Limb-fitting clinics need a powered hand for adults who have lost their right hand below the elbow. The wearer carries shopping, holds cutlery, picks up keys and pushes up from a chair, all day and with one hand to spare. The product is a bionic prosthetic hand, steered by muscle signals. A small precision-engineering firm builds it for the clinics, which choose hands from a catalogue.

Each finger must close on its own. The thumb must be able to face the fingers or lie to the side for a key grip. A finger knocked on its back or tip must fold and come back by itself. A clinic must be able to exchange a damaged finger with hand tools. Use is dry, with dust and lint; nobody washes the hand.

Battery, electrodes and power button are already in the forearm socket. The hand joins it by the standard electric quick disconnect: 33 mm ball cage, four-pole coaxial contact, two electrode signals.

This is a premium product: reliability and weight come before cost. The firm can't pay for injection moulds at this volume, and its gear cutter makes only plain cylindrical wheels.

| Target or limit | Value |
|---|---|
| Volume | 150 a year |
| Width over the knuckles, thumb aside | 90 mm at most |
| Length, coupling's end to longest fingertip, wide open | 225 mm at most |
| Mass with coupling | 650 g at most |
| Supply | 7.4 V, 6.5 A at most |
| Grip force, summed over five digits | 152 N |
| Closing, wide open to shut | 1.5 s at most |
| Load hung from the closed fingers, 16 mm handle | 350 N |
| Pull on the palm along the forearm | 500 N |
| Push on the four knuckles | 880 N (90 kg) |

---

I start with the loads on one finger. The hung load is 350 / 4 = 87.5 N each. A 16 mm handle lying against the palm hangs about 20 mm from the knuckle, so it tries to open the finger with 1.75 N m. The grip asks about 30 N of each digit, and the thumb stands against half of the total, 76 N. These loads last for minutes, so the drive must hold them without current.

**Where five motors fit**

Individual fingers mean a motor each. The finger can't house it: a 12 mm gearmotor with encoder is 40 mm long, and the proximal segment is 35 mm. So the motors lie in the palm, one behind each knuckle. With a pitch of 20.4 mm and covers 19.4 mm wide, the knuckles measure 3 x 20.4 + 19.4 = 80.6 mm, or about 81 with the fingers' slight fan.

To turn the knuckle I compare three drives. A cord on a pulley of 7 mm radius would carry about 360 N at 2.5 N m, and needs a brake. A screw and nut on an 8 mm lever locks itself, but its stroke is 11 mm. With nut, bearing and bush it takes about 25 mm between knuckle and motor, and pushes the motors' tails into the control board. A worm on a wheel at the knuckle axis takes 15 mm and locks too. I take the worm.

The motor gives 6.3 mN m at a current limit of 1.65 A. Through a 64:1 gearhead and 23 teeth at 28% efficiency that is 6.3 x 64 x 23 x 0.28 = 2.6 N m; I count on 2.5. At 18,500 rpm the knuckle turns at 75 degrees a second. The single-start worm has a lead angle of atan(0.6 / 7) = 4.9 degrees, less than the 6.7 degrees at which a friction of 0.11 stops holding.

At stall the teeth carry 2.5 N m / 6.9 mm = 362 N. A plain wheel would touch the worm at a point. I therefore hollow the bronze wheel's rim to suit the worm, and expect two teeth to share the load. Our gear cutter can't do that, so the rim is turned and only the nine gaps that the worm reaches are milled, one by one. The worm slides on a flat of its spindle and leans on a 4 x 9 mm thrust bearing. The spindle has its own two bushes, so the gearhead delivers torque only.

**Fingers that fold when struck**

A locked worm would break a struck finger. So the wheel isn't fixed to the finger: its 2 mm drive pin runs in 80 degree slots in two bronze levers, and can only push the finger shut. A blow that closes the finger runs free along the slot. A tension spring opens it again.

That spring works at every grip, so I keep its stroke small and accept a light return. I estimate 5.5 to 10 N of pull and about 10 N mm at its weakest, against 5.3 N mm of weight; 2 of these come from the metal first segment, with 12 g at 17 mm. A tight glove would beat it.

The middle joint follows through a crossed four-bar: an aluminium link from the knuckle base to the core of the fingertip. It turns the joint by about 100 degrees while the knuckle turns by 90. A sixth to ninth motor would have no room, and a cord would stretch. The link carries up to about 320 N and runs on 2 mm pins.

The linkage costs force at the tip. In the relaxed open hand the pad moves about 110 mm per radian of the knuckle, so it presses with 2.5 / 0.11 = 23 N. Wide open it is about 19 N; half closed I expect 33 N.

**A thumb that stands against all the others**

The thumb bends by motor and swings by hand. A sixth motor in line with the swing pin would need 12 mm of depth, but there are only about 7 mm between the chassis and the palm's outer face. So the bracket swings on a 4 mm pin through 72.5 degrees. A sprung roller clicks into a hardened cam at each end and holds about 1 N m.

At 67.6 mm from its pivot, 76 N on the pad make 5.14 N m. On the fingers' wheel that would be 745 N, twice what its teeth see at stall. The thumb gets module 0.8 and a pitch radius of 10.8 mm, which brings it to 476 N, and a 6 x 12 mm thrust bearing. The wheel is fixed to the bracket and the motor walks round it, inside the thumb. The motor itself gives 2.9 N m, or 43 N on the pad; above that the worm only holds.

**Materials at 150 hands a year**

Chassis, drive bases, link, cores and thumb bracket are milled from 7075. Covers and shells are printed in PA12, which allows undercuts and closed-in motor bores without a mould. The fingers' first segments carry the wearer on a closed fist, so they are printed too, but in Scalmalloy, a strong aluminium alloy. A cutter would leave round corners in their tunnel, just where the drive levers lie. Their bores are reamed and their heels faced. Worms, spindles and cam are 16MnCr5, case-hardened. Wheels and bushes are phosphor bronze, greased. Only the rubber earns moulds: palm skin, pads and a chloroprene boot that keeps lint out of the thumb's heel. Motors, thrust bearings, dowels, connectors and the wrist unit are bought.

**Wiring**

Four wires rise through the wrist's 13 mm bore to one board under the back plate. Each motor has a 2.3 mm six-wire lead with a keyed plug. Finger leads cross no joint. The thumb's lead is gripped in the sleeve and on the palm shell; between the grips, 60 mm of lead spans 49 mm at most, with no bend under three diameters. At stall each bridge chops, so five motors draw about 5 x 1.65 x (1.65 x 2.4 / 7.4) = 4.4 A plus losses.

**Building and exchanging**

Each finger is built as a module: bushes, bearing, worm, spindle and motor into the base, then the finger, link pin, cover and knuckle pin. It slides down into a chassis pocket. A toe hooks under a lip and one M2 screw holds it. The thumb, boot, skin, wrist, board and back plate follow.

To exchange a finger, the clinic takes out four back-plate screws, pulls a plug and removes the module screw. For index and little finger the skin's unbonded upper lip is rolled down first. The thumb's swing pin is pressed in, so a thumb is exchanged together with the chassis. If the buyer counts the thumb as a finger, the pin must become removable.

**Check against the brief**

- Volume, 150 a year: met; no injection mould is needed, and the gear cutter's limit is avoided.
- Width: met, about 81 mm of 90 mm.
- Length: met, about 201 mm of 225 mm, with the middle finger wide open.
- Mass: not shown; I plan 620 g with the coupling, of 650 g, and the first hand has to be weighed; in the four first segments, metal costs 30 g more than PA12 would.
- Supply: met, under 5 A with all five stalled. Turning under load they could draw more, so the controller keeps the sum under 6 A.
- Grip of 152 N: to be tested. The thumb's worm holds whatever the fingers press against it, so they have to bring half of the sum, 76 N. With an open hand they give 4 x 23 = 92 N; wide open it is 4 x 19 = 76 N, without any margin. Half closed I expect 4 x 33 = 132 N, for which the thumb's teeth have to be recalculated. When all five press a thing into the palm, the thumb adds only its motor's 43 N: 175 N half closed, but 135 N with an open hand and 119 N wide open. If the buyer sums it so, that is a miss and needs stronger gearmotors.
- Closing: 90 / 75 = 1.2 s at free speed; to be tested under friction.
- 350 N on the fingers: 1.75 N m is 70% of the stall torque that the drive is sized for; to be tested.
- 500 N pull: the three M3 screws see 500 / 3 / 5.0 = 33 MPa; the bought coupling is to be tested.
- 880 N on the knuckles: to be tested. On the covers it goes straight into the aluminium bases. On a closed fist, 220 N on the middle of each first segment, 18 mm from the knuckle's axis, land on heels of 25 mm², 3.75 mm from the axis: 220 x 18 / 3.75 = 1056 N, or about 42 MPa, close to what PA12 bears. The eyes round the knuckle bush hold against this with walls of 0.88 mm, 9.6 mm² in all: 110 MPa, more than twice what PA12 bears. This is the weakest spot, and a segment that breaks there lets the wearer fall. The first segments are therefore of Scalmalloy, which yields at about 450 MPa.
- Folding when struck: provided over 80 degrees from the open finger, less from a half-shut one; to be tested. The thumb has no slot and can't fold; if the buyer counts it as a finger, it needs a slot and a return spring too. Nothing yields when a digit is forced open, so the wearer must not lean on the thumb. Someone getting up will, and falls if it breaks, so the instructions that come with every hand forbid it and show how to get up on the closed fist, and the clinic practises this with the wearer at the fitting. At 1500 x 10.8 / 67.6 = 240 N on the pad the thumb's thrust bearing reaches its rating. So the drive must be strengthened, or give way so that the fist takes the weight; neither is in the model yet. The load that breaks the thumb has to be tested.
- Each finger on its own: met, with a motor each.
- Muscle signals: both reach the board, but the control program that turns them into grips isn't in the model yet.
- Wrist coupling: met, by the bought plug with its 33 mm cage and four poles.
- Thumb positions: met, with a click at each end.
- Finger exchange with hand tools: met for the four fingers, with five screws and a plug; open for the thumb.
- Dust and lint: to be tested. There are no seals, and water gets in.
- All-day use: not shown. The buyer has to name the number of grips; for these the wear of the bronze teeth, at 760 MPa when stalled, has to be worked out and tested.
- Cost: not costed.

**Open points**

Three things hold up the release of the model that follows:

- the thumb's drive, which has to change, and the thumb's breaking load, which has to be tested
- the buyer's answers on the grip's sum, the thumb's exchange and folding, and the number of grips
- the control program

design.py (build123d, millimetres) builds the pieces and their assembly, and ends with product, the parts list, where each made piece names the folder of its shop programs. Its other words: bodies: what moves as one, the first standing still; joins: how the copies of a body hold; joints: a tree, each at 0 in the pose drawn; stops: copies that meet at the end of a range; loops: pins that close a linkage; couples: gears, screws, belts and cables; followers: pushed along until they touch; springs: their two ends; cables: drawn only; order: each copy with the way it comes from, and how far; show: about six seconds of the product at work; stands: false if it is held, hung or bolted down; mounted: what a wall, door or bench holds; slings: cloth or cord fast to two bodies; bends: pressed aside as the other moves; part_of: the larger machine; carries: the load of its use; yearly: how many are made in a year; spec: the ratings, loads, sizes and flows of such a product; drives: what moves each axis; tools: tool points with their payload. Part 1 of 3:

FILE: design.py
"""Zeus myoelectric hand, right. z runs along the forearm, x toward the thumb, y toward the back of the hand."""

import math
from bisect import bisect
from functools import cache
from itertools import accumulate
from typing import NamedTuple

from build123d import *


# ---------------------------------------------------------------- fingers on the palm
FINGER_PITCH, PALM_MID, KNUCKLE_Y = 20.4, 2.5, -4
FAN = 1.6  # degrees between neighbours
FINGERS = {"index": (1.5, 114.5, "medium"), "middle": (0.5, 120, "long"), "ring": (-0.5, 119, "medium"), "little": (-1.5, 116, "short")}  # place in pitches, knuckle height, distal size
DISTAL_LENGTH = {"short": 38, "medium": 43, "long": 47}
PROXIMAL_LENGTH = 35
KNUCKLE_ANGLE, MIDDLE_ANGLE = 6, 35  # the open hand
KNUCKLE_RANGE, YIELD = (-10, 80), 80


# ---------------------------------------------------------------- drives; origin on the knuckle axis
class Drive(NamedTuple):
    """A single-start worm on its spindle, and its wheel. z runs along the worm."""
    module: float  # along the worm
    teeth: int
    gaps: range  # those of the wheel's that the worm reaches
    worm_d: float  # at the pitch line
    wheel_width: float
    pin: tuple  # drive pin: diameter, length, distance from the wheel's axis
    seat: tuple  # of the worm on the spindle: diameter, flat
    journal_d: float
    thrust: tuple  # ball bearing: bore, diameter, height, ball
    floor: tuple  # of the base: top, bottom
    bridge: tuple  # of the base: bottom, top

    lead = property(lambda self: math.pi * self.module)
    pitch_r = property(lambda self: self.teeth * self.module / 2)
    wheel_r = property(lambda self: self.pitch_r + DEDENDUM * self.module)
    centres = property(lambda self: self.pitch_r + self.worm_d / 2)
    throat_r = property(lambda self: self.worm_d / 2 - self.module)
    crest_d = property(lambda self: self.worm_d + 2 * self.module)
    root_d = property(lambda self: self.worm_d - 2 * DEDENDUM * self.module)
    root_flat = property(lambda self: self.lead / 2 - 2 * DEDENDUM * self.module * FLANK + BACKLASH / 2)
    stub_d = property(lambda self: self.root_d - 0.2)
    worm_ends = property(lambda self: (self.floor[0] + self.thrust[2], self.bridge[0] - BUSH_FLANGE[1] - 0.1))
    journal_seat = property(lambda self: self.journal_d + 2 * BUSH_WALL)


FLOOR_TOP, FLOOR_BOTTOM, BRIDGE_BOTTOM, BRIDGE_TOP, DOWEL_D, DRIVE_PIN_R = -9.4, -15, 4, 7, 2, 4.15
# Hardened worms in throated bronze wheels, in grease: two teeth bear, each along a line, with 760 MPa at stall and 400 at the lasting torque.
FINGER_DRIVE = Drive(module=0.6, teeth=23, gaps=range(-7, 2), worm_d=7, wheel_width=4.5, pin=(DOWEL_D, 10, DRIVE_PIN_R), seat=(4, 1.6), journal_d=5, thrust=(4, 9, 4, 1.6),
                     floor=(FLOOR_TOP, FLOOR_BOTTOM), bridge=(BRIDGE_BOTTOM, BRIDGE_TOP))
# The thumb stands against the fingers: 76 N on its pad put 500 N on its teeth and on a thrust bearing that is rated for 1500.
THUMB_DRIVE = Drive(module=0.8, teeth=27, gaps=range(-4, 5), worm_d=9.2, wheel_width=6, pin=(3, 12, 6.5), seat=(5, 2.1), journal_d=6, thrust=(6, 12, 4.5, 2), floor=(-12.1, -16.7), bridge=(4.5, 7.5))
FLANK, DEDENDUM, BACKLASH, GAP_FLOOR = math.tan(math.radians(20)), 1.25, 0.06, 0.36  # the dedendum and half the floor of a wheel's gap are in modules
WORM_STUB, WORM_BEVEL, WHEEL_EDGE, WHEEL_HUB_R = 0.4, 1, 0.2, 3.6
WORM_Y = FINGER_DRIVE.centres
SHAFT_D, SHAFT_FLAT, SHAFT_LENGTH, FLAT_PLAY = 3, 1.2, 5, 0.06  # the gearhead's output
SOCKET_DEPTH, SPINDLE_EDGE = 4, 0.2
CARRIER = 8, 1.2  # the last planet carrier, which keeps the shaft in the gearhead
DOWEL_LENGTH, SLIP = 6, 0.05
DOWEL_SEAT = DOWEL_D + SLIP  # the hardened dowels are set with retaining compound
# The bushes are turned from solid phosphor bronze and greased; it bears 140 MPa in slow rocking, and the drive levers press with 75 at stall, the link pins with 40.
BUSH_WALL, BUSH_FLANGE, BUSH_PRESS, BUSH_EDGE = 0.5, (5.5, 0.5), 0.02, 0.1
BUSH_D, LINK_EYE_D = (d + 2 * BUSH_WALL for d in (3, DOWEL_D))
BASE_GAP_HALF = 6.4  # the knuckle bush is pressed in to the wheel's middle and runs between the base's cheeks, so that the throat stays on the worm
BUSHES = {"Worm bush": (BUSH_D, 3.5, BUSH_FLANGE), "Spindle bush": (FINGER_DRIVE.journal_seat, 4), "Thumb spindle bush": (THUMB_DRIVE.journal_seat, 3.2), "Knuckle bush": (BUSH_D, 2 * BASE_GAP_HALF - SLIP),
          "Middle bush": (BUSH_D, 6), "Link bush": (LINK_EYE_D, 3)}  # seat, length, flange
LEVER_R, LEVER_THICK, LEVER_END, LEVER_WAIST, SLOT_PLAY = 6.5, 1, (15, 2), (3, 10.6, 4.2), 0.3  # end: reach, radius; waist: y, z, radius
MOTOR_D, MOTOR_LENGTH, GEARHEAD_LENGTH, ENCODER_LENGTH = 12, 40, 13, 3
PILOT_D, PILOT_LENGTH, PILOT_DEPTH = 7, 1, 1.2
MOTOR_EAR, MOTOR_FLANGE, MOTOR_TAP = (6, -5, 1.8), 1.2, 3.9  # ear: x, y from the motor's axis, radius
LEAD_D, LEAD_AT = 2.3, (2.5, WORM_Y + 1.7)  # six cores of AWG 28 in a jacket, and where they leave the encoder

# knuckle base
BASE_HALF, BASE_BACK, BASE_SHOULDER, BASE_BACK_HALF = 8.3, 15.7, 10.2, 3.4
BRIDGE_FRONT, LOBE_R = 7.6, 5.2
CHAMBER_HALF, WINDOW_R = 4.6, 1.6
LEDGE_X, LEDGE_FRONT, LEDGE_BOTTOM = 3.65, 3.2, -6.2
LEDGE_TOP = DRIVE_PIN_R * math.sin(math.radians(KNUCKLE_ANGLE + KNUCKLE_RANGE[0])) - DOWEL_D / 2  # the drive pin lands here when the finger is open
TONGUE_HALF, TONGUE_FRONT, TONGUE_BACK, TONGUE_END, TOE_BACK, TOE_END = 3.5, -3, 3.5, -26, -0.5, -31
CLEVIS_HALF, SLOT_HALF, CLEVIS_R, CLEVIS_BOTTOM, CLEVIS_BACK = 3.2, 1.6, 2.3, 6.9, 12.6
MODULE_SCREW_Z, MODULE_SCREW_DEPTH = -11.4, 5.4
BACK_SCREW_Z, SIDE_SCREW, SIDE_SCREW_DEPTH = -11.6, (8.6, -12), 3.9
BACK_SCREW_Y, SIDE_SCREW_X, TIP_SCREW_Y = 17.8, 9.6, -6.5  # where the heads' faces lie
MOTOR_SCREWS = [(side * MOTOR_EAR[0], WORM_Y + MOTOR_EAR[1]) for side in (1, -1)]

# crossed four-bar
LINK_ROOT, LINK_TIP = (6, 9), (-4.5, 9.5)  # on the base, on the distal core
LINK_THICK, EYE_R = 3, 2.2
HORN_THICK, HORN_R, HORN_ANGLE, HORN_EYE_R, HORN_HOLE = 1.2, 3, 86, 1.3, 1
# The return spring opens the finger. It is close-wound music wire with initial tension (N), and is stretched even when the finger is wide open
SPRING_ANCHOR, SPRING_D, SPRING_WIRE, SPRING_COILS, SPRING_TENSION = (3.5, 29.9), 4.6, 0.6, 18.25, 2.9
SPRING_LOOP, SPRING_HOOK, HOOK_WIDTH = 2.2, 5, 1.9  # inside sizes; the hook leaves the coil on its back, passes over the link's eye, and is cranked down to the horn
CORE_BOSS_R, CORE_FRONT, CORE_WEB, TIP_SCREW_Z = 3.3, -4.2, (19.6, 23.4, -2.5), 21.2
BOSS_FRONT, ANCHOR_R, SPRING_SLOT_HALF, SPRING_SLOT_START, SOCKET_PLAY = -1.5, 1.8, 2.4, 2.9, 0.15
HOOK_POCKET, HOOK_POCKET_FLOOR, COIL_WINDOW = (4.8, 8), -3.5, (11.2, 18.6)  # z0, z1: hook and coil dip into them when the finger is shut
CORE_WAIST = 3.5, 7, 10  # y, z, radius: the core's back stays low where the proximal segment's tip passes over it
SOCKET_MOUTH, SOCKET_RAMP = 14.2, (0.5, 2)  # where the socket's floor begins; depth and length of the ramp there, which clears the coil

# pivots
PIVOT_D, PIVOT_PLAY, PIVOT_THREAD, PIVOT_THREAD_LENGTH, PIVOT_TAP = 3, 0.04, 2, 3, 4.4
KNUCKLE_HEAD, SMALL_HEAD, SCREW_SLOT = (4.2, 1.3), (3.8, 1.3), (0.5, 0.6)  # the small head is that of ISO 1207 M2
MIDDLE_HALF, LEAD_IN = 5.6, 0.3
KNURL, KNURL_LENGTH = 0.04, 1.8  # a knurled seat under the head keeps the pin from turning
LINK_PIN_RIM, LINK_PIN_KNURL, LINK_PIN_HOLLOW = 0.1, 1.2, (1.2, 0.8)  # hollow: diameter, depth

# Skins are lofted through rows: z, x0, x1, y0, y1, fullness of the palm side and of the back (2: elliptic, 0: straight sides), y of the widest line.
COVER_HALF, COVER_LOBE_R, COVER_PLAY = 9.7, 6.6, 0.15
COVER = [(z, -h, h, -8, y, 0, 2.4, 7) for z, h, y in ((FLOOR_BOTTOM, COVER_HALF, 17.8), (-5, COVER_HALF, 18.6), (2, COVER_HALF, 18.9), (6.5, COVER_HALF, 17.9), (9.3, 9, 15.8), (11, 7.6, 13), (11.8, 6, 10.3))]
PROXIMAL = [(z, -h, h, y0, y1, 2.7, 3.6, m) for z, h, y0, y1, m in ((-7, 9.2, -9, 13, 2), (8, 9.2, -9, 12.9, 2), (13, 8.8, -8.9, 11.9, 2), (20, 7.6, -8.7, 9.4, 1), (27, 6.8, -8, 6.8, 0), (33, 6.9, -6.4, 5.4, 0), (40.4, 6.9, -5.6, 5.3, 0))]
ROOT_HALF, ROOT_R, WHEEL_SLOT_HALF, FORK_HALF, FORK_START, WINDOW = 6.2, 6.4, 2.45, 3.45, 19.5, (31.5, 37.3)
PAD_THICK, PAD_START, PAD_EDGE, TAB_WIDTH, FINGER_TIP = 1.2, 16.5, 2, 5, 5
RIB_PITCH, RIB_WIDTH, RIB_HEIGHT, FIRST_RIB, LAST_RIB = 2.1, 1.1, 0.55, 24.4, 1.3  # the last one is measured from the tip
GUARD_R, GUARD_ANGLE = 8.8, 38  # the lip over the worm wheel
ROOT_BOSS_R, ROOT_RELIEF = 2.9, (-152, 18)  # between these angles the lobes pass the ledges and the drive pin
SHUT_ANGLE = KNUCKLE_ANGLE + KNUCKLE_RANGE[1] + 1  # a degree past the drive's range the lobes' heels land on the ledges' fronts


def distal_rows(length):
    return [(z, -h, h, y0, y1, 2.7, 2.3, 0.3) for z, h, y0, y1 in ((3, 6.9, -6.4, 7.2), (14, 7.4, -6.9, 9.4), (22, 7.3, -6.8, 9), (max(length - 12, 30), 6.6, -6.1, 7.1), (length, 4.7, -4.1, 4.4))]


# ---------------------------------------------------------------- palm
WRIST_TOP, FLANGE_D = 18.5, 44
PALM = [(WRIST_TOP, -22, 22, -22, 22, 2, 2, 0, 2), (24, -25.2, 25.5, -21.4, 21.2, 2.3, 2.2, 0.5, 2), (32, -30.8, 30.6, -20.2, 19.9, 2.8, 2.7, 1, 2), (42, -35, 34.9, -19, 18.1, 3.4, 3.4, 1.5, 2.2),
        (55, -36.3, 37.9, -17.9, 16.2, 4, 4.6, 2, 3.4), (70, -36.7, 39.5, -17, 14.8, 4.5, 5.5, 2, 4.4), (86, -37, 40.9, -16.5, 14.1, 5, 6, 2, 5.2), (100, -37.2, 42.2, -16.3, 14, 5, 6, 2, 6), (109, -37.2, 42.4, -16.2, 14, 5, 6, 2, 6)]
BACK_SEAM, SKIN_SEAM, SKIN, SHELL_WALL, BACK_WALL, PALM_TOP, SEAM_GAP = 5, -4, 1.5, 2, 1.7, 105.9, 0.2
SEAM_DIP = [(BACK_SEAM, 92, 40), (2, 53, 8), (BACK_SEAM, 45, 8)]  # y, z, radius: on the thumb's side the back plate reaches further round
GROOVE_WIDTH, GROOVE_DEPTH, GROOVE_END = 1.4, 0.5, -7
GROOVES = [[(-42, 100.8), (0, 101.8), (22, 100.7), (40.8, 98.9)], [(-42, 93), (0, 93.8), (22, 92.8), (40.1, 91.6)], [(-42, 86.6), (-24, 86.7), (-7, 86.5)],
           [(-8.5, 84.7), (-15, 78.5), (-21.5, 67), (-24.6, 53), (-24.3, 39.5)], [(39.5, 84.7), (22, 85), (10, 84.4), (0, 80.3), (-9.5, 71), (-15.7, 59), (-17.8, 46), (-16.4, 33)],
           [(38.9, 78.5), (24, 79), (12, 77.6), (3, 72), (-4.7, 61), (-8, 48), (-7, 30)], [(-19, 23.6), (4, 23.6), (28, 23.6)]]
VALLEY_FLOOR = [(6, 106.2), (8.9, 97.5), (10.9, 90), (12.9, 80), (14.7, 70), (16.3, 60)]  # y, z between the ridges of the back plate
PLATE_SCREWS = [(PALM_MID - 19.6, 90.5, 6.5), (PALM_MID + 19.6, 90.5, 6.5), (-24, 31.5, 9.5), (24, 31.5, 6.5)]  # x, z, y of the post's top
PLATE_SEAT = 2
RIDGE = [(-66, 9.3, 20.6), (-8, 9.9, 17.9)]  # along a finger: z, half width, crest
SHELL_SCREWS, SHELL_RIBS = [(-18, 44), (-17, 76), (22, 78)], (63, 90)
SHELL_WINDOWS = [(-32, -22, 27, 35), (22, 32, 27, 33)]  # under the skin, for the corners of the chassis: x0, x1, z0, z1
THUMB_OPENING, THUMB_OPENING_Y = [(9, 27, 4), (50, 27), (50, 59.5), (9, 59.5, 8)], -8

# chassis
CHASSIS_FRONT, CHASSIS_FLOOR, CHASSIS_BACK, POST_D, POST_TAP = -9.5, KNUCKLE_Y + TONGUE_FRONT, KNUCKLE_Y + TONGUE_BACK, 4.8, 5.6
FOOT_HALF, FOOT_FRONT, FOOT_BACK, FOOT_TOP, FOOT_TAP, SPIGOT_ROOM = 13.5, -12, 13, 25.5, 8.8, 7.5
CHASSIS_POCKETS = [(-24, -4, 38.5, 50), (-26.5, 0, 61, 81), (5, 29, 61, 81)]  # x0, x1, z0, z1
POCKET_R, TAB_HALF, TONGUE_PLAY = 3.2, 3.9, 0.05
CHASSIS_THUMB_SIDE = [(26.5, 28.4, 1.6), (27, 37, 10), (30.8, 47, 5), (33.6, 66, 20), (37.2, 96, 10)]
CHASSIS_LITTLE_SIDE = [(-32.2, 96, 10), (-31.2, 70, 20), (-30.2, 48, 20), (-26.2, 28.8, 2.6)]

# ---------------------------------------------------------------- wrist: quick disconnect, 33 mm ball cage
CAGE_D, CAGE_TOP, BALLS, BALL_D, BALL_Z, RACE_D = 33, 7, 18, 2.5, 4.2, 29
DETENT_D, DETENT_BOTTOM, PLUG_TOP, DETENT_TEETH, NECK_D = 38, 9.5, 12.5, 18, 5
DETENT_NOTCH = 3, 3.5, 1  # in the ring's rim: count, width, depth
RING_D, FLANGE_THICK, SPIGOT_D, SPIGOT_H, RING_BORE, WRIST_PCD = 37.5, 2, 15, 2, 13, 20  # the supply plug passes the bore
WRIST_SCREWS = [(WRIST_PCD / 2 * math.cos(math.radians(a)), WRIST_PCD / 2 * math.sin(math.radians(a))) for a in (90, 210, 330)]

# ---------------------------------------------------------------- thumb; its pieces have their origin in its heel, y outward
SWING_AT, SWING_ANGLE, OPPOSED, LATERAL = (20.5, -16.5), 58, 3.5, 76  # angles from the palm's normal
HEEL_REACH, HEEL_Z, STEM_TILT, FLEX_RANGE = 14.5, 37.5, 28, (-36, 24)
LUG_R, LUG_THICK, SWING_PIN_D, SWING_PIN_LENGTH, SWING_PRESS, SWING_PLAY = 4.5, 3.6, 4, 24, 0.02, 0.05
HUB_R, HUB_BOTTOM, HUB_TOP, ARM_R, PIN_BOSS_R, FORK_FLOOR, FORK_R = 5, 32.1, 48.6, 5, 3, 5, 2.1
CAM_R, CAM_SPAN, CAM_THICK, CAM_FLAT, NOTCH_DEPTH, CREST_R = 9.5, (-16, 100), 6, 3.4, 1.3, 0.8
LOWER_LUG_TOP, UPPER_LUG_BOTTOM, CAM_ROOM = HUB_BOTTOM - 0.05, HUB_TOP + 0.1, CAM_R + 0.25
SENSOR_Z, DETENT_Z, STOP_Z, STOP_R, STOP_D = 34, 40, 46.2, 6, 3
ROLLER_D, ROLLER_LENGTH, ROLLER_SLOT, SHOE = 4, 5, (4.06, 7, 1.55), (5.6, 1.2, 3, 2)  # slot: width, length, corner; shoe: diameter and length, and those of its spigot
DETENT_SPRING = 1.1, 5.5, 7, 15.3, 12  # wire, diameter, coils, free length, length on the cam's rim: 80 N there, 50 in a notch
CAP_D, CAP_BORE, CAP_THREAD, CAP_NOSE, CAP_END, CAP_KEY, CAP_SEAT, CAP_BOSS = 6.4, 5.7, (7, 0.5), 1, 1.4, 2.5, -2.8, (8.6, 2)  # seat: its y; boss: diameter, y
MAGNET, MAGNET_AT, SENSOR_D, SENSOR_LENGTH = (2, 2), (-0.4, -6.6), 3, 7
LEAD_NOTCH, LEAD_CLIP = (26, 48.5, 57.5), (32, 52.5, -4, -1)  # in the chassis: x, z0, z1; on the palm shell: x, z, y0, y1
LEAD_WAY, LEAD_PINCH, LEAD_SQUEEZE, PLUG_WAY = (6, 1.2), (22, 27), 0.2, 3.2  # in the sleeve: x, y of the channel; z0, z1 where it grips
THUMB_BASE_BACK, THUMB_BASE_SHOULDER, THUMB_LOBE_R, THUMB_LEDGE, BEARING_SLOT = 16.4, 10.9, 4.5, (3.4, -2, 4.3), (6.8, 1.3)  # ledge: x, y0, y1; slot: y and radius of its end
THUMB_SCREW_Z, THUMB_BACK_SCREW_Y = -14.4, 18.5
THUMB = [(z, -h, h, y0, y1, 2.5, 2.5, (y0 + y1) / 2) for z, h, y0, y1 in ((29, 11.4, 11, 37.4), (38.5, 11.3, 16.2, 42), (46, 11.2, 20.5, 44.3), (53, 11, 23.6, 45), (62, 10.8, 25, 44.3), (70, 10.4, 25.2, 42.6), (87.5, 8.2, 25, 38.4))]
THUMB_TIP, THUMB_PAD_START, THUMB_PAD_EDGE, THUMB_FIRST_RIB = 10, 55.5, 33.6, 63
NAIL = [(43.4, 70.6), (40.9, 74.6, 6), (36, 86.5)]  # y, z of the flat on the thumb's back
SLEEVE_START, HOOD_FRONT, HOOD_SEAT = 12.2, 4, -8  # below the sleeve a hood keeps the boot off the worm; from its seat on it lies on the base's cheeks and props the sleeve
SLEEVE_GIVE, GIVE_START = 0.6, 34  # beyond the base's tongue the motor's bore is wider toward the pad, so that the sleeve bends under the grip without leaning on the motor
SLEEVE = [(z, -h, h, y0, y1, 2.4, n, 7.5) for z, h, y0, y1, n in ((-5, 10.4, -5.2, 18, 2.6), (-2, 10.9, -5.2, 18.8, 2.9), (SLEEVE_START, 11.4, -5.2, 19.2, 3.2), (20, 11.4, -5, 19.4, 3.2), (32, 11.2, -4.4, 19.3, 3), (48.5, 10.9, -3.5, 18.9, 2.6))]  # along the stem
THUMB_SPIGOT, SPIGOT_END, CROSS_PINS, CROSS_PIN_Z = (8.6, -1.9, 16.2), 60.9, ((14.4, 18), (4.2, 20)), 58.8  # pins: place across the stem, length
BOOT_WALL, BOOT_RIM, BOOT_LIP = 1.4, 48, 0.6  # the lip is moulded a twentieth under the sleeve's size
BEAD_Z, BEAD_WIDTH, BEAD_DEPTH, BEAD_GRIP = 44.6, 2, 1, 0.7  # a bead inside the cuff lies in a groove of the sleeve, and is moulded 7% under its size
BOOT_SEAM = 7.5, 0.4, 0.2  # from the thumb's middle plane, width, height
BOOT_FLANGE, FLANGE_EDGE = 0.8, SKIN_SEAM - 0.6  # it lies under the skin, in a recess of the shell
FLANGE_OUTLINE = [(-6, 21.5, 10), (50, 21.5), (50, 78), (0, 78, 20), (-10, 50, 20)]
BOOT_ROOT = [[(16, -1, 25), (22, -1, 29.5), (27.5, -1, 50), (28.5, -1, 71), (21, -1, 76), (2, -1, 69), (-6, -1, 45), (1, -1, 26.5)],
             [(18, -10, 25.2), (26.5, -6.5, 29), (34, -7.5, 50), (34.5, -9, 70), (21, -13.5, 74.5), (3.5, -14.5, 66.5), (-4.5, -15.5, 45), (2.5, -17, 27.5)],
             [(22, -14.6, 25), (30.8, -8.2, 28.7), (42.3, -5.6, 48.5), (40.4, -10.2, 70.8), (22.5, -18.8, 73), (6.6, -21.4, 65.4), (0.5, -21.2, 44), (6.6, -22, 27.8)],
             [(27, -19.6, 23.8), (34.8, -11, 27.6), (44.2, -10, 47.5), (42, -14.2, 66.8), (24.8, -21.8, 67), (13, -26.2, 60.4), (8.4, -26.6, 42.6), (12.6, -27.2, 27.6)]]  # on the palm; the last two are the crest of the fold
BOOT_HEEL = [[(0, 1, -15.6), (-11.5, 0, -11.5), (-12.4, 0.2, 7), (-10.4, -0.8, 15.2), (0, -3.2, 20), (9.8, -6, 17.2), (14.6, -7.5, 4.5), (12, -2, -11.5)],
             [(0, 15.2, -14.2), (-10.7, 12.8, -10), (-13.2, 6.5, 6), (-10.4, 4, 16.6), (0, 2, 20.6), (9.8, 1.6, 18.2), (13.4, 5.5, 6.2), (10.7, 12.8, -10)]]  # round the heel; the first lies at the bottom of the web's pleat
BOOT_STEM = [(10, 25), (23, 31), (36, 38.5), (BOOT_RIM, BOOT_RIM)]  # rings round the sleeve: how far up on the outer and on the inner side

# ---------------------------------------------------------------- board; its y is the hand's z, and it is seen from the back
BOARD_Y, BOARD_THICK, BOARD_HOLE = 4.5, 1.2, 2.2
BOARD_OUTLINE = [(-19.5, 27.5), (-4, 27.5), (-4, 31.5), (4, 31.5), (4, 27.5), (17, 27.5), (17, 43.5), (26, 43.5), (26, 54.5), (20, 54.5), (17, 58.8), (-15, 58.8), (-18, 54.5), (-30, 54.5), (-30, 44), (-26, 38), (-19.5, 38)]  # the hand's x and z
BOARD_SCREWS = [(-26.3, 50.5), (13, 53.5), (9.6, 31.6)]
SOCKETS = {"index": (12.2, 42.9, 0, 6), "middle": (0, 53.5, 90, 6), "ring": (-12.2, 42.9, 0, 6), "little": (-22.4, 42.9, 0, 6), "thumb": (21.8, 49, 90, 6), "wrist": (0, 36.6, 0, 4), "sensor": (14, 36.8, 90, 3)}  # x, z, way of the lead, poles
SMALL_SOCKET, POWER_SOCKET = (1.2, 4.5, 1.6), (2, 7.6, 2)  # pitch, depth, height

# ---------------------------------------------------------------- places
BASED = (Align.CENTER, Align.CENTER, Align.MIN)
HANGING = (Align.CENTER, Align.CENTER, Align.MAX)
TO_X, TO_MINUS_X, TO_Y, TO_MINUS_Y = Rot(0, 90, 0), Rot(0, -90, 0), Rot(-90, 0, 0), Rot(90, 0, 0)  # where a piece's z then points
KNUCKLES = {name: Pos(PALM_MID + k * FINGER_PITCH, KNUCKLE_Y, z) * Rot(0, k * FAN, 0) for name, (k, z, _) in FINGERS.items()}
PROXIMALS = {name: place * Rot(KNUCKLE_ANGLE, 0, 0) for name, place in KNUCKLES.items()}
DISTALS = {name: place * Pos(0, 0, PROXIMAL_LENGTH) * Rot(MIDDLE_ANGLE, 0, 0) for name, place in PROXIMALS.items()}
SWING = Pos(*SWING_AT, 0) * Rot(0, 0, SWING_ANGLE - 180)
HEEL = SWING * Pos(0, HEEL_REACH, HEEL_Z)
TILT = Rot(-STEM_TILT, 0, 0)
STEM = HEEL * TILT
DRIVES = {**KNUCKLES, "thumb": STEM * Rot(0, 180, 0)}  # in all five the worm stands at WORM_Y
GEARS = {name: FINGER_DRIVE if name in FINGERS else THUMB_DRIVE for name in DRIVES}
THUMB_PIVOT = WORM_Y - THUMB_DRIVE.centres
PIVOTS = {**KNUCKLES, "thumb": DRIVES["thumb"] * Pos(0, THUMB_PIVOT, 0)}
WHEEL_ANGLES = {name: KNUCKLE_ANGLE if name in FINGERS else -sum(FLEX_RANGE) / 2 for name in DRIVES}  # the thumb's drive pin points at the worm in the middle of its range
WHEELS = {name: place * Rot(WHEEL_ANGLES[name], 0, 0) for name, place in PIVOTS.items()}
WORMS = {name: place * Pos(0, WORM_Y, 0) * Rot(0, 0, -GEARS[name].teeth * WHEEL_ANGLES[name]) for name, place in DRIVES.items()}
FLANGES = {name: place * Pos(0, 0, GEARS[name].floor[1]) for name, place in DRIVES.items()}  # where the motors are screwed on
ROLLER_Y = SWING_AT[1] + CAM_R + ROLLER_D / 2
SHOE_Y = ROLLER_Y + ROLLER_D / 2
SHOE_AT, SHOE_FLOOR, CAP_DEPTH = Pos(SWING_AT[0], SHOE_Y, DETENT_Z) * TO_Y, SHOE_Y - NOTCH_DEPTH - 0.3, SHOE_Y + SHOE[1] + DETENT_SPRING[4] - CAP_SEAT
BOARD = Location(Plane((0, BOARD_Y, 0), x_dir=(-1, 0, 0), z_dir=(0, 1, 0)))
SOCKET_PLACES = {name: BOARD * Pos(-x, z, BOARD_THICK) * Rot(0, 0, way) for name, (x, z, way, _) in SOCKETS.items()}
MOTOR_SOCKETS = [SOCKET_PLACES[name] for name in DRIVES]


def at(place, x=0, y=0, z=0):
    return list((place * Pos(x, y, z)).position)


def way(place, x=0, y=0, z=0):
    return list(((place * Pos(x, y, z)).position - place.position).normalized())


def turned(point, angle):
    c, s = math.cos(math.radians(angle)), math.sin(math.radians(angle))
    return point[0] * c - point[1] * s, point[0] * s + point[1] * c


FLEX_AXIS, FLEX_PIN = (at(SWING.inverse() * WHEELS["thumb"], y=y)[1:] for y in (0, THUMB_DRIVE.pin[2]))  # y, z in the bracket
THUMB_LEDGE_TOP = -THUMB_DRIVE.pin[2] * math.sin(math.radians((FLEX_RANGE[1] - FLEX_RANGE[0]) / 2)) - PIN_BOSS_R  # the bracket's bosses land here when the thumb is open
LINK_END = at(Rot(KNUCKLE_ANGLE, 0, 0) * Pos(0, 0, PROXIMAL_LENGTH) * Rot(MIDDLE_ANGLE, 0, 0), 0, *LINK_TIP)[1:]
LINK_LENGTH = math.dist(LINK_ROOT, LINK_END)
LINK_ANGLE = math.degrees(math.atan2(LINK_ROOT[0] - LINK_END[0], LINK_END[1] - LINK_ROOT[1]))
LINKS = {name: place * Pos(0, *LINK_ROOT) * Rot(LINK_ANGLE, 0, 0) for name, place in KNUCKLES.items()}
HORN = (HORN_R * math.sin(math.radians(HORN_ANGLE)), LINK_LENGTH + HORN_R * math.cos(math.radians(HORN_ANGLE)))
HORN_IN_DISTAL = at(DISTALS["index"].inverse() * LINKS["index"], 0, *HORN)[1:]
SPRING_ANGLE = math.degrees(math.atan2(SPRING_ANCHOR[0] - HORN_IN_DISTAL[0], SPRING_ANCHOR[1] - HORN_IN_DISTAL[1]))
SPRING_LENGTH = round(math.dist(SPRING_ANCHOR, HORN_IN_DISTAL) + (DOWEL_D - HORN_HOLE) / 2, 1)  # inside its hooks
SPRINGS = {name: place * Pos(0, *HORN_IN_DISTAL) * Rot(-SPRING_ANGLE, 0, 0) * Pos(0, 0, HORN_HOLE / 2) for name, place in DISTALS.items()}


# ---------------------------------------------------------------- sketch and loft helpers
def belt(circles):
    """The face inside a belt laid anticlockwise round circles (u, v, r); a negative r lies outside it, and none is a corner."""
    circles = [(*c, 0)[:3] for c in circles]
    spot = lambda c, a: Vector(c[0] + c[2] * math.sin(a), c[1] - c[2] * math.cos(a))
    pairs = list(zip(circles, circles[1:] + circles[:1]))
    ways = [math.atan2(b[1] - a[1], b[0] - a[0]) + math.asin((a[2] - b[2]) / math.dist(a[:2], b[:2])) for a, b in pairs]
    edges = []
    for (a, b), here, then in zip(pairs, ways, ways[1:] + ways[:1]):
        edges.append(Edge.make_line(spot(a, here), spot(b, here)))
        if b[2]:
            sweep = (then - here) % math.tau if b[2] > 0 else -((here - then) % math.tau)
            edges.append(Edge.make_three_point_arc(spot(b, here), spot(b, here + sweep / 2), spot(b, then)))
    return Face(Wire(edges))


def rounded(corners):
    """The face of an anticlockwise polygon whose corners (u, v, r) are rounded."""
    circles = []
    for a, b, c in zip(corners[-1:] + corners, corners, corners[1:] + corners[:1]):
        p, q = (Vector(*a[:2]) - Vector(*b[:2])).normalized(), (Vector(*c[:2]) - Vector(*b[:2])).normalized()
        r = b[2] if len(b) > 2 else 0
        centre = Vector(*b[:2]) + ((p + q).normalized() * r / math.sin(math.radians(p.get_angle(q)) / 2) if r else Vector())
        circles.append((centre.X, centre.Y, math.copysign(r, q.cross(p).Z)))
    return belt(circles)


def sector(r0, r1, start, end):
    """The face between two radii and two angles."""
    inner, outer = ([turned((r, 0), a) for a in (start, (start + end) / 2, end)] for r in (r0, r1))
    return Face(Wire([Edge.make_three_point_arc(*outer), *Wire.make_polygon([outer[2], inner[2]], close=False).edges(), Edge.make_three_point_arc(*inner[::-1]), Edge.make_line(inner[0], outer[0])]))


def stroke(points, width):
    """The face of a band with round ends, along a spline."""
    line = Edge.make_spline(points)
    left, right = ([line @ (k / 16) + (line % (k / 16)).cross(Vector(0, 0, side * width / 2)) for k in range(17)] for side in (-1, 1))
    ends = [Edge.make_three_point_arc(right[t], line @ -t + (line % -t) * (sign * width / 2), left[t]) for t, sign in ((0, -1), (-1, 1))]
    return Face(Wire([Edge.make_spline(right), ends[1], Edge.make_spline(left), ends[0]]))


def across(face, x0, x1):
    """A side sketch (y, z) as a solid from x0 to x1."""
    return Solid.extrude(Plane.YZ.offset(x0) * face, (x1 - x0, 0, 0))


def through(face, y0, y1):
    """A front sketch (x, z) as a solid from y0 to y1."""
    return Solid.extrude(Plane.XZ.offset(-y0) * face, (0, y1 - y0, 0))


def block(x0, x1, y0, y1, z0, z1):
    return Solid.make_box(x1 - x0, y1 - y0, z1 - z0, Plane((x0, y0, z0)))


def rod(d, start, along, length):
    return Solid.make_cylinder(d / 2, length, Plane(start, z_dir=along))


def bore(d, start, along, length):
    """A hole with a lead-in at its mouth."""
    return rod(d, start, along, length).fuse(Solid.make_cone(d / 2 + LEAD_IN, d / 2, LEAD_IN, Plane(start, z_dir=along)))


def countersunk(start, along, length):
    """The room for an M1.6 countersunk screw whose head's face lies at start."""
    plane = Plane(start, z_dir=along)
    return Solid.make_cylinder(0.9, length, plane).fuse(Solid.make_cone(1.6, 0.9, 0.7, plane.offset(0.2)), Solid.make_cylinder(1.6, 2.2, plane.offset(-2)))


def section(z, x0, x1, y0, y1, front, back, mid, shoulder=0, spans=12):
    x, half, edges = (x0 + x1) / 2, (x1 - x0) / 2, []
    for high, powers in ((y1 - mid, (shoulder or back, back)), (y0 - mid, (front, front))):
        if not powers[0]:
            corners = [(x1, mid, z), (x1, mid + high, z), (x0, mid + high, z), (x0, mid, z)]
            edges += [Edge.make_line(a, b) for a, b in zip(corners, corners[1:])]
            continue
        turns = [(k * math.pi / 400, powers[k > 200]) for k in range(401)]
        fine = [Vector(x + half * math.copysign(abs(math.cos(t)) ** (2 / power), math.cos(t)), mid + high * (math.sin(t) ** (2 / power) if 0 < k < 400 else 0), z) for k, (t, power) in enumerate(turns)]
        run = [0, *accumulate((b - a).length for a, b in zip(fine, fine[1:]))]
        spots = [(bisect(run, s := run[-1] * k / spans) - 1, s) for k in range(1, spans)]
        points = [fine[0], *(fine[i] + (fine[i + 1] - fine[i]) * ((s - run[i]) / (run[i + 1] - run[i])) for i, s in spots), fine[-1]]
        ends = [Vector(0, math.copysign(run[-1] / spans, sign * high), 0) for sign in (1, -1)]
        edges.append(Edge.make_spline(points, ends, parameters=list(range(spans + 1)), scale=False))
    return Wire(edges)


def even(rows, count, size=lambda a, b: math.hypot(b[0] - a[0], max(abs(v - u) for u, v in zip(a[1:5], b[1:5])))):
    """Rows at even steps, on curves that pass through the given ones and never overshoot them."""
    steps = [size(a, b) for a, b in zip(rows, rows[1:])]
    rates = [[(v - u) / h for u, v in zip(a, b)] for a, b, h in zip(rows, rows[1:], steps)]
    slopes = [rates[0], *([2 * p * q / (p + q) if p * q > 0 else 0 for p, q in zip(a, b)] for a, b in zip(rates, rates[1:])), rates[-1]]
    out = []
    for i in range(count):
        s, k = i * sum(steps) / (count - 1), 0
        while k < len(steps) - 1 and s > steps[k]:
            s, k = s - steps[k], k + 1
        t, h = s / steps[k], steps[k]
        out.append([(1 + 2 * t) * (1 - t) ** 2 * a + t * (1 - t) ** 2 * h * p + t * t * (3 - 2 * t) * b + t * t * (t - 1) * h * q for a, b, p, q in zip(rows[k], rows[k + 1], slopes[k], slopes[k + 1])])
    return out


def laid(rows, wall=0, dome=0, barrel=0, past=0, count=20):
    """The rows of a body, or of the room that a wall leaves in it; its upper end closes as a dome or as a barrel about x."""
    slope = lambda k, i: (rows[min(k + 1, len(rows) - 1)][i] - rows[max(k - 1, 0)][i]) / (rows[min(k + 1, len(rows) - 1)][0] - rows[max(k - 1, 0)][0])
    rows = [[r[0], *(r[i] + wall * math.hypot(1, slope(k, i)) * (1 if i % 2 else -1) for i in range(1, 5)), *r[5:]] for k, r in enumerate(rows)]
    rows[0][0] -= past
    if not dome + barrel:
        rows[-1][0] += past
        return even(rows, count)
    fine, tip, depth, closed = even(rows, 400), rows[-1][0] - wall, dome + barrel - wall, []
    for z, x0, x1, y0, y1, front, back, mid in fine:
        f = math.sqrt(max(1 - (max(z - tip + depth, 0) / depth) ** 2, 0))
        if f > 0.16:
            closed.append([z, x0 * (f if dome else 1), x1 * (f if dome else 1), mid + (y0 - mid) * f, mid + (y1 - mid) * f, front, back, mid])
    return even(closed, count + 8)


def body(rows, spans=12, **how):
    return Solid.make_loft([section(*row, spans=spans) for row in laid(rows, **how)])


def ribs(rows, dome, first):
    """Grip ribs across the palm side of a fingertip."""
    fine, out = laid(rows, dome=dome, count=200), []
    last = rows[-1][0] - LAST_RIB
    for z in (last - k * RIB_PITCH for k in range(int((last - first) / RIB_PITCH) + 1)):
        _, x0, x1, y0, y1, front, back, mid = min(fine, key=lambda row: abs(row[0] - z))
        out.append(Solid.extrude(Face(section(z - RIB_WIDTH / 2, x0 + 0.25, x1 - 0.25, y0 - RIB_HEIGHT, mid + 0.5, front + 0.7, 0, mid - 0.5, spans=8)), (0, 0, RIB_WIDTH)))
    return out


# ---------------------------------------------------------------- the drive
def cheek_side():
    return belt([(1, FLOOR_BOTTOM), (BASE_BACK, FLOOR_BOTTOM), (BASE_BACK, BRIDGE_TOP), (LOBE_R + 0.2, BRIDGE_TOP), (LOBE_R - 2.6, LOBE_R + 2.2, -2.2), (0, 0, LOBE_R)])


def clevis_side():
    """The ears run back along the bridge, which takes the link's 320 N."""
    return belt([(LINK_ROOT[0] - CLEVIS_R, CLEVIS_BOTTOM), (CLEVIS_BACK, CLEVIS_BOTTOM), (CLEVIS_BACK, BRIDGE_TOP), (CLEVIS_BACK - 0.01, BRIDGE_TOP + 2.1, -2.1), (*LINK_ROOT, CLEVIS_R)])


def window(half, shelf_top):
    """Room for wheel and worm, seen from the palm or the back: a slot for the thrust bearing under a shelf on each side."""
    side = [(BASE_GAP_HALF, FLOOR_TOP, WINDOW_R - 0.05), (BASE_GAP_HALF, LEDGE_BOTTOM, WINDOW_R - 0.05), (half, LEDGE_BOTTOM), *shelf_top]
    return rounded(side + [(-x, *rest) for x, *rest in side[::-1]])


def base_plan(play=0, shoulder=BASE_SHOULDER, back=BASE_BACK):
    half, front = BASE_HALF + play, -LOBE_R - 5
    return rounded([(-half, front), (half, front), (half, shoulder + play), (BASE_BACK_HALF + play, back + play), (-BASE_BACK_HALF - play, back + play), (-half, shoulder + play)])


def motor_seat(drive):
    """The holes for the gearhead's pilot, for both bushes in line with it, and for the motor's screws."""
    top, bottom = drive.floor
    bushes = (rod(d, (0, WORM_Y, bottom), (0, 0, 1), end - bottom) for d, end in ((drive.journal_seat, top + 1), (BUSH_D, 12)))
    return [bore(PILOT_D, (0, WORM_Y, bottom), (0, 0, 1), PILOT_DEPTH), *bushes, *(rod(1.6, (*spot, bottom), (0, 0, 1), MOTOR_TAP) for spot in MOTOR_SCREWS)]


def link_pin_seat(spot):
    """It is countersunk in both ears."""
    return [bore(DOWEL_D, (side * CLEVIS_HALF, *spot), (-side, 0, 0), CLEVIS_HALF) for side in (1, -1)]

def make_knuckle_base():
    with BuildPart() as base:
        extrude(Plane.YZ * cheek_side(), amount=BASE_HALF, both=True)
        extrude(base_plan(), amount=20, both=True, mode=Mode.INTERSECT)
        add(through(rounded([(-BASE_GAP_HALF, FLOOR_TOP, WINDOW_R - 0.05), (BASE_GAP_HALF, FLOOR_TOP, WINDOW_R - 0.05), (BASE_GAP_HALF, 10), (-BASE_GAP_HALF, 10)]), -10, LEDGE_FRONT), mode=Mode.SUBTRACT)
        add(through(window(LEDGE_X, [(LEDGE_X, LEDGE_TOP), (BASE_GAP_HALF, LEDGE_TOP, WINDOW_R - 0.05), (BASE_GAP_HALF, 10)]), LEDGE_FRONT, BRIDGE_FRONT), mode=Mode.SUBTRACT)
        add(through(window(CHAMBER_HALF, [(CHAMBER_HALF, BRIDGE_BOTTOM, WINDOW_R)]), BRIDGE_FRONT, 20), mode=Mode.SUBTRACT)
        add([block(-TONGUE_HALF, TONGUE_HALF, TONGUE_FRONT, back, end, FLOOR_TOP) for back, end in ((TONGUE_BACK, TONGUE_END), (TOE_BACK, TOE_END))])
        add([across(clevis_side(), x, x + CLEVIS_HALF - SLOT_HALF) for x in (-CLEVIS_HALF, SLOT_HALF)])
        add([bore(PIVOT_D, (BASE_HALF, 0, 0), (-1, 0, 0), 20), *link_pin_seat(LINK_ROOT)], mode=Mode.SUBTRACT)
        add(motor_seat(FINGER_DRIVE), mode=Mode.SUBTRACT)
        add(rod(2, (0, TONGUE_FRONT, MODULE_SCREW_Z), (0, 1, 0), MODULE_SCREW_DEPTH), mode=Mode.SUBTRACT)
        add(rod(1.6, (0, BASE_BACK, BACK_SCREW_Z), (0, -1, 0), BASE_BACK - WORM_Y), mode=Mode.SUBTRACT)
        add(rod(1.6, (BASE_HALF, *SIDE_SCREW), (-1, 0, 0), SIDE_SCREW_DEPTH), mode=Mode.SUBTRACT)
    return base.part


def flatted(d, flat, play=0):
    """The section of a shaft with a flat, or of the hole that slides on it."""
    r, flat = (d + play) / 2, flat + play / 2
    half = math.sqrt(r * r - flat * flat)
    return Face(Wire([Edge.make_three_point_arc((flat, half), (-r, 0), (flat, -half)), Edge.make_line((flat, -half), (flat, half))]))


def spindle_steps(drive):
    """Diameter, bottom and top of the upper journal, the worm's seat and the lower journal."""
    low, high = drive.worm_ends
    shoulder = (drive.floor[0] if drive.journal_d > drive.thrust[0] else low) - 0.1
    return [(PIVOT_D - PIVOT_PLAY, high - 0.2, drive.bridge[1] - 0.2), (drive.seat[0], shoulder, high - 0.2), (drive.journal_d - PIVOT_PLAY, drive.floor[1] + PILOT_DEPTH, shoulder)]


def make_worm_spindle(drive):
    """It runs on two round journals, which take the mesh's side load off the gearhead; its foot slides onto the gearhead's shaft."""
    steps = spindle_steps(drive)
    top, foot = steps[0][2], steps[-1][1]
    with BuildPart() as spindle:
        with BuildSketch(Plane.XZ):
            Polygon((0, foot), *(corner for d, low, high in steps[::-1] for corner in ((d / 2, low), (d / 2, high - SPINDLE_EDGE), (d / 2 - SPINDLE_EDGE, high))), (0, top), align=None)
        revolve(axis=Axis.Z)
        add(block(drive.seat[1], 4, -4, 4, drive.worm_ends[0] - 0.1, top), mode=Mode.SUBTRACT)
        extrude(Pos(0, 0, foot) * flatted(SHAFT_D, SHAFT_FLAT, FLAT_PLAY), amount=SOCKET_DEPTH, dir=(0, 0, 1), mode=Mode.SUBTRACT)
        add(bore(SHAFT_D + FLAT_PLAY, (0, 0, foot), (0, 0, 1), LEAD_IN), mode=Mode.SUBTRACT)
    return spindle.part


def make_worm(drive):
    """Single start, right hand; it slides on the spindle's flat, so that its thrust goes to the bearing."""
    root, tip, flat, (bottom, top) = drive.root_d / 2, drive.crest_d / 2 + 0.1, drive.root_flat / 2, drive.worm_ends
    mouth = flat + (tip - root) * FLANK
    gap = Face(Wire.make_polygon([(0, -root, -flat), (0, -tip, -mouth), (0, -tip, mouth), (0, -root, flat)]))
    turn = Solid.sweep(gap, Rot(0, 0, -90) * Wire([Edge.make_helix(drive.lead, drive.lead, root)]), is_frenet=True)
    with BuildPart() as worm:
        with BuildSketch(Plane.XZ):
            stub, crest, low, high = drive.stub_d / 2, drive.crest_d / 2, bottom + WORM_STUB, top - WORM_STUB
            Polygon((0, bottom), (stub, bottom), (stub, low), (crest, low + WORM_BEVEL), (crest, high - WORM_BEVEL), (stub, high), (stub, top), (0, top), align=None)
        revolve(axis=Axis.Z)
        for k in range(-4, 2):
            add(Pos(0, 0, (k + 0.5) * drive.lead) * turn, mode=Mode.SUBTRACT)
        extrude(flatted(*drive.seat, FLAT_PLAY), amount=10, both=True, mode=Mode.SUBTRACT)
    return worm.part


def throat(drive):
    """The rim of a wheel's blank, as (radius, z): it is hollowed to the worm's root."""
    half, r = drive.wheel_width / 2, drive.wheel_r
    lip = math.sqrt(drive.throat_r ** 2 - (drive.centres - r) ** 2)
    return [(r - WHEEL_EDGE, half), (r, half - WHEEL_EDGE), (r, lip), (drive.centres - drive.throat_r, 0), (r, -lip), (r, WHEEL_EDGE - half), (r - WHEEL_EDGE, -half)]


def tooth_gap(drive):
    """What the worm's thread sweeps out of a wheel, on +y. In each plane across the wheel's axis the thread is a rack that rolls on the pitch circle."""
    rise, pitch_r, middle = drive.lead / math.tau, drive.pitch_r, drive.worm_d / 2

    def flank(side, y, z):
        r = math.hypot(inward := drive.centres - y, z)
        along = rise * math.atan2(z, inward) + side * (drive.lead / 4 + BACKLASH / 4 + (middle - r) * FLANK)
        contact = (pitch_r - y) / (rise * z / r ** 2 + side * FLANK * inward / r)
        return (*turned((-contact, y), math.degrees((along - contact) / pitch_r)), z)

    sections = []
    for z in (k * (drive.wheel_width + 0.2) / 6 for k in range(-3, 4)):
        crest, root = (drive.centres - math.sqrt((middle + depth * drive.module) ** 2 - z * z) for depth in (1, DEDENDUM))
        left, right = ([flank(side, crest + (drive.wheel_r + 0.05 - crest) * k / 5, z) for k in range(6)] for side in (1, -1))
        floor = [(*turned((0, root), math.degrees(rise * math.asin(z / middle) / pitch_r + side * GAP_FLOOR * drive.module / root)), z) for side in (1, -1)]
        sections.append(Wire([Edge.make_spline([floor[0], *left]), Edge.make_line(left[-1], right[-1]), Edge.make_spline([*right[::-1], floor[1]]), Edge.make_line(floor[1], floor[0])]))
    return Solid.make_loft(sections)


def make_worm_wheel(drive, outline=None):
    """Its axis is z; a tooth gap and the drive pin lie on +y."""
    # only the gaps that the worm reaches are cut, one by one with a disc cutter
    rim, gap = throat(drive), tooth_gap(drive)
    with BuildPart() as wheel:
        with BuildSketch(Plane.XZ):
            with BuildLine():
                Polyline(*rim[4:], (BUSH_D / 2, rim[-1][1]), (BUSH_D / 2, rim[0][1]), *rim[:3])
                ThreePointArc(*rim[2:5])
            make_face()
        revolve(axis=Axis.Z)
        if outline:
            extrude(outline, amount=drive.wheel_width, both=True, mode=Mode.INTERSECT)
        for k in drive.gaps:
            add(Rot(0, 0, k * 360 / drive.teeth) * gap, mode=Mode.SUBTRACT)
        with Locations((0, drive.pin[2])):
            Hole((drive.pin[0] + SLIP) / 2)
    return wheel.part


def thumb_sector():
    """The outline of the thumb's wheel: it ends in a tooth on each side, and its hub leaves room for the swing pin."""
    end = (THUMB_DRIVE.gaps[-1] + 0.9) * 360 / THUMB_DRIVE.teeth
    corners = [turned((0, THUMB_DRIVE.wheel_r + 0.3), angle) for angle in (-end, end)]
    return belt([(0, 0, WHEEL_HUB_R), corners[0], *((x, 2 * THUMB_DRIVE.wheel_r) for x, _ in corners), corners[1]])


def motor_flange(play=0):
    x, y, r = MOTOR_EAR
    return belt([(0, 0, MOTOR_D / 2 + play), (-x, y, r + play), (x, y, r + play)])


def make_gearmotor():
    """Coreless motor, 64:1 planetary head and encoder; the mounting face is z = 0, and the lead leaves the other end."""
    with BuildPart() as case:
        Cylinder(MOTOR_D / 2, MOTOR_LENGTH, align=HANGING)
        chamfer(case.edges().filter_by(GeomType.CIRCLE).sort_by(Axis.Z)[0], 0.3)
        for z in (-GEARHEAD_LENGTH, ENCODER_LENGTH - MOTOR_LENGTH):
            with Locations((0, 0, z)):
                Torus(MOTOR_D / 2, 0.15, mode=Mode.SUBTRACT)
        extrude(motor_flange(), amount=MOTOR_FLANGE, dir=(0, 0, -1))
        add([countersunk((x, y - WORM_Y, -MOTOR_FLANGE), (0, 0, 1), 3) for x, y in MOTOR_SCREWS], mode=Mode.SUBTRACT)
        Cylinder(PILOT_D / 2 - 0.01, PILOT_LENGTH, align=BASED)
        with Locations((0, 0, -3)):
            Cylinder(SHAFT_D / 2 + 0.02, 10, align=BASED, mode=Mode.SUBTRACT)
            Cylinder(CARRIER[0] / 2 + 0.1, CARRIER[1] + 0.1, align=BASED, mode=Mode.SUBTRACT)
    return case.part


def make_gearmotor_shaft():
    with BuildPart() as shaft:
        with Locations((0, 0, -2.95)):
            Cylinder(SHAFT_D / 2, PILOT_DEPTH + 2.95, align=BASED)
            Cylinder(CARRIER[0] / 2, CARRIER[1], align=BASED)
        extrude(flatted(SHAFT_D, SHAFT_FLAT), amount=SHAFT_LENGTH)
        chamfer(shaft.edges().group_by(Axis.Z)[-1], 0.2)
    return shaft.part


def make_thrust_seat(drive):
    """Housing washer and balls of the thrust bearing."""
    hole, d, height, ball = drive.thrust
    with BuildPart() as seat:
        Cylinder(d / 2, (height - ball) / 2 + 0.1, align=BASED)
        with Locations((0, 0, height / 2)), PolarLocations((d + hole) / 4, hole + 2):
            Sphere(ball / 2)
        Hole(hole / 2 + 0.1)
    return seat.part


def make_thrust_washer(drive):
    hole, d, height, ball = drive.thrust
    with BuildPart() as washer:
        Cylinder(d / 2 - 0.1, (height - ball) / 2 - 0.01, align=HANGING)
        Hole(hole / 2 + 0.01)
    return washer.part


def make_bush(seat, length, flange=None):
    """The bore is reamed over size by as much as it closes when the bush is pressed in."""
    with BuildPart() as bush:
        Cylinder((seat + BUSH_PRESS) / 2, length, align=BASED)
        chamfer(bush.edges().filter_by(GeomType.CIRCLE).sort_by(Axis.Z)[-1], BUSH_EDGE)
        if flange:
            Cylinder(flange[0] / 2, flange[1], align=BASED)
        Hole((seat + BUSH_PRESS) / 2 - BUSH_WALL)
    return bush.part


def make_pivot_pin(length, head):
    """The head lies over z = 0; the far end is tapped for the pivot screw."""
    with BuildPart() as pin:
        Cylinder((PIVOT_D - PIVOT_PLAY) / 2, length, align=HANGING)
        Cylinder((PIVOT_D + KNURL) / 2, KNURL_LENGTH, align=HANGING)
        Cylinder(head[0] / 2, head[1], align=BASED)
        ends = pin.edges().filter_by(GeomType.CIRCLE).sort_by(Axis.Z)
        chamfer([ends[0], ends[-1]], 0.15)
        add(rod(PIVOT_THREAD, (0, 0, -length), (0, 0, 1), PIVOT_TAP), mode=Mode.SUBTRACT)
    return pin.part


def make_knuckle_pin():
    return make_pivot_pin(2 * BASE_HALF, KNUCKLE_HEAD)


def make_middle_pin():
    return make_pivot_pin(2 * MIDDLE_HALF, SMALL_HEAD)


def make_link_pin(blank=0):
    """A countersunk head on a knurled seat; the hollow end is flared into the far ear. blank."""
    shank, seat, head, (hollow, depth), end = (DOWEL_D - PIVOT_PLAY) / 2, (DOWEL_D + KNURL) / 2, DOWEL_D / 2 + LEAD_IN, LINK_PIN_HOLLOW, -2 * CLEVIS_HALF
    tail = [(hollow / 2, end - blank), (shank, end - blank)] if blank else [(hollow / 2, end + LEAD_IN), (hollow / 2 + LEAD_IN, end), (head, end), (shank, end + head - shank)]
    with BuildPart() as pin:
        with BuildSketch(Plane.XZ):
            Polygon((0, LINK_PIN_RIM), (0, end + depth), (hollow / 2, end + depth), *tail, (shank, -LINK_PIN_KNURL - 0.2), (seat, -LINK_PIN_KNURL), (seat, seat - head), (head, 0), (head, LINK_PIN_RIM), align=None)
        revolve(axis=Axis.Z)
    return pin.part


def make_pivot_screw():
    with BuildPart() as screw:
        Cylinder(PIVOT_THREAD / 2, PIVOT_THREAD_LENGTH, align=HANGING)
        Cylinder(SMALL_HEAD[0] / 2, SMALL_HEAD[1], align=BASED)
        ends = screw.edges().filter_by(GeomType.CIRCLE).sort_by(Axis.Z)
        chamfer([ends[0], ends[-1]], 0.2)
        with Locations((0, 0, SMALL_HEAD[1])):
            Box(5, *SCREW_SLOT, align=HANGING, mode=Mode.SUBTRACT)
    return screw.part


# ---------------------------------------------------------------- fingers
def cover_screw_holes(back=(BACK_SCREW_Y, BACK_SCREW_Z), side=SIDE_SCREW):
    return [countersunk((0, *back), (0, -1, 0), 4), countersunk((SIDE_SCREW_X, *side), (-1, 0, 0), 2)]


def make_knuckle_cover():
    with BuildPart() as cover:
        add(body(COVER, count=16))
        side = belt([(0.4, FLOOR_BOTTOM - 0.01), (22, FLOOR_BOTTOM - 0.01), (22, 13), (9.4, 13), (5.4, COVER_LOBE_R + 3.2, -3.2), (0, 0, COVER_LOBE_R)])
        extrude(Plane.YZ * side, amount=12, both=True, mode=Mode.INTERSECT)
        extrude(Pos(0, 0, BRIDGE_TOP) * base_plan(COVER_PLAY), amount=30, dir=(0, 0, -1), mode=Mode.SUBTRACT)  # it sits on the bridge
        mouth = LINK_ROOT[0] + CLEVIS_R + 0.6
        ears = rounded([(0, 0), (CLEVIS_BACK + 0.2, 0), (CLEVIS_BACK + 0.2, BRIDGE_TOP + 0.3), (mouth, 9.8), (mouth, 15), (0, 15)])
        add([block(-12, 12, 0, BRIDGE_FRONT - 0.2, BRIDGE_TOP, 15), across(ears, -FORK_HALF, FORK_HALF)], mode=Mode.SUBTRACT)
        add([rod(KNUCKLE_HEAD[0] + 0.3, (-12, 0, 0), (1, 0, 0), 24), *cover_screw_holes()], mode=Mode.SUBTRACT)
    return cover.part


def yield_slot():
    """The drive pin pushes one end of this slot."""
    lag = math.degrees(SLOT_PLAY / 2 / DRIVE_PIN_R)
    return SlotArc(Edge.make_circle(DRIVE_PIN_R, start_angle=lag - YIELD, end_angle=-lag), DOWEL_D + SLOT_PLAY, mode=Mode.PRIVATE)


def lever_side():
    reach, r = LEVER_END
    return belt([(0, 0, LEVER_R), (*LEVER_WAIST[:2], -LEVER_WAIST[2]), (r - LEVER_R, reach, r)])


def make_drive_lever():
    """One each side of the wheel: they take the drive pin's 600 N, and press on the segment's palm wall with an eighth of it each.."""
    with BuildPart() as lever:
        with BuildSketch(Plane.YZ):
            add(lever_side())
            add(yield_slot(), mode=Mode.SUBTRACT)
            Circle((BUSH_D + SLIP) / 2, mode=Mode.SUBTRACT)
        extrude(amount=LEVER_THICK)
    return lever.part


def heel_side():
    """The closing stop: it lies flat on a ledge when the finger is pushed shut.."""
    return Rot(0, 0, -SHUT_ANGLE) * rounded([(0, LEDGE_BOTTOM), (LEDGE_FRONT, LEDGE_BOTTOM), (LEDGE_FRONT, LEDGE_TOP), (0, LEDGE_TOP)])


def make_proximal():
    with BuildPart() as proximal:
        add(body(PROXIMAL, barrel=5.4))
        side = belt([(-12, -1.5), (-6.25, -1.5), (0, 0, ROOT_R), (4.4, 8.2), (7.2, 12.6), (15, 13.6), (15, 45), (-12, 45)])
        extrude(Plane.YZ * side, amount=12, both=True, mode=Mode.INTERSECT)
        ear = belt([(-12, -10), (12, -10), (12, COVER_LOBE_R + 1.4), (0, 0, COVER_LOBE_R + 0.7), (-12, 1.3)])
        add([across(ear, ROOT_HALF, 12), across(ear, -12, -ROOT_HALF)], mode=Mode.SUBTRACT)
        add(across(sector(ROOT_BOSS_R, GUARD_R, *ROOT_RELIEF), -12, 12), mode=Mode.SUBTRACT)
        add([across(heel_side(), x, x + ROOT_HALF - FORK_HALF) for x in (-ROOT_HALF, FORK_HALF)])
        add(across(sector(ROOT_BOSS_R, GUARD_R, 176, 180 + GUARD_ANGLE), -FORK_HALF, FORK_HALF))
        add(rod(2 * FINGER_DRIVE.wheel_r + 0.5, (-WHEEL_SLOT_HALF, 0, 0), (1, 0, 0), 2 * WHEEL_SLOT_HALF), mode=Mode.SUBTRACT)
        wall = -LEVER_R - 0.1
        room = belt([(wall, -10), (14, -10), (14, 12), (10.9, 12), (8, 20), (5.1, 27), (3.9, WINDOW[0]), (9, WINDOW[0]), (9, WINDOW[1]), (3.1, WINDOW[1]), (1.3, 43.6), (-12, 43.6),
                     (-12, FORK_START + FORK_HALF), (wall, FORK_START + FORK_HALF)])
        add([across(room, -FORK_HALF, FORK_HALF), rod(2 * FORK_HALF - 0.02, (0, -12, FORK_START + FORK_HALF), (0, 1, 0), 8)], mode=Mode.SUBTRACT)
        with BuildSketch(Plane.YZ):
            Circle((BUSH_D + SLIP) / 2)
            with Locations((0, PROXIMAL_LENGTH)):
                Circle(PIVOT_D / 2)
        extrude(amount=12, both=True, mode=Mode.SUBTRACT)
        add([rod(SMALL_HEAD[0] + 0.3, (side * MIDDLE_HALF, 0, PROXIMAL_LENGTH), (side, 0, 0), 3) for side in (1, -1)], mode=Mode.SUBTRACT)
    return proximal.part


def link_side():
    """Bowed over the worm wheel, and back under the middle pivot."""
    under, over = ((y, LINK_LENGTH + z, -1.6) for y, z in (turned(root, -HORN_ANGLE) for root in ((2.9, 3.5), (-2.9, 2.5))))
    return belt([(0, 0, EYE_R), (-2.6, 9.5, 8.2), (8.9, 27, -7.8), under, (*HORN, HORN_EYE_R), over, (0, LINK_LENGTH, EYE_R), (3, 26.6, 5.4), (-5.8, 9.3, -8)])
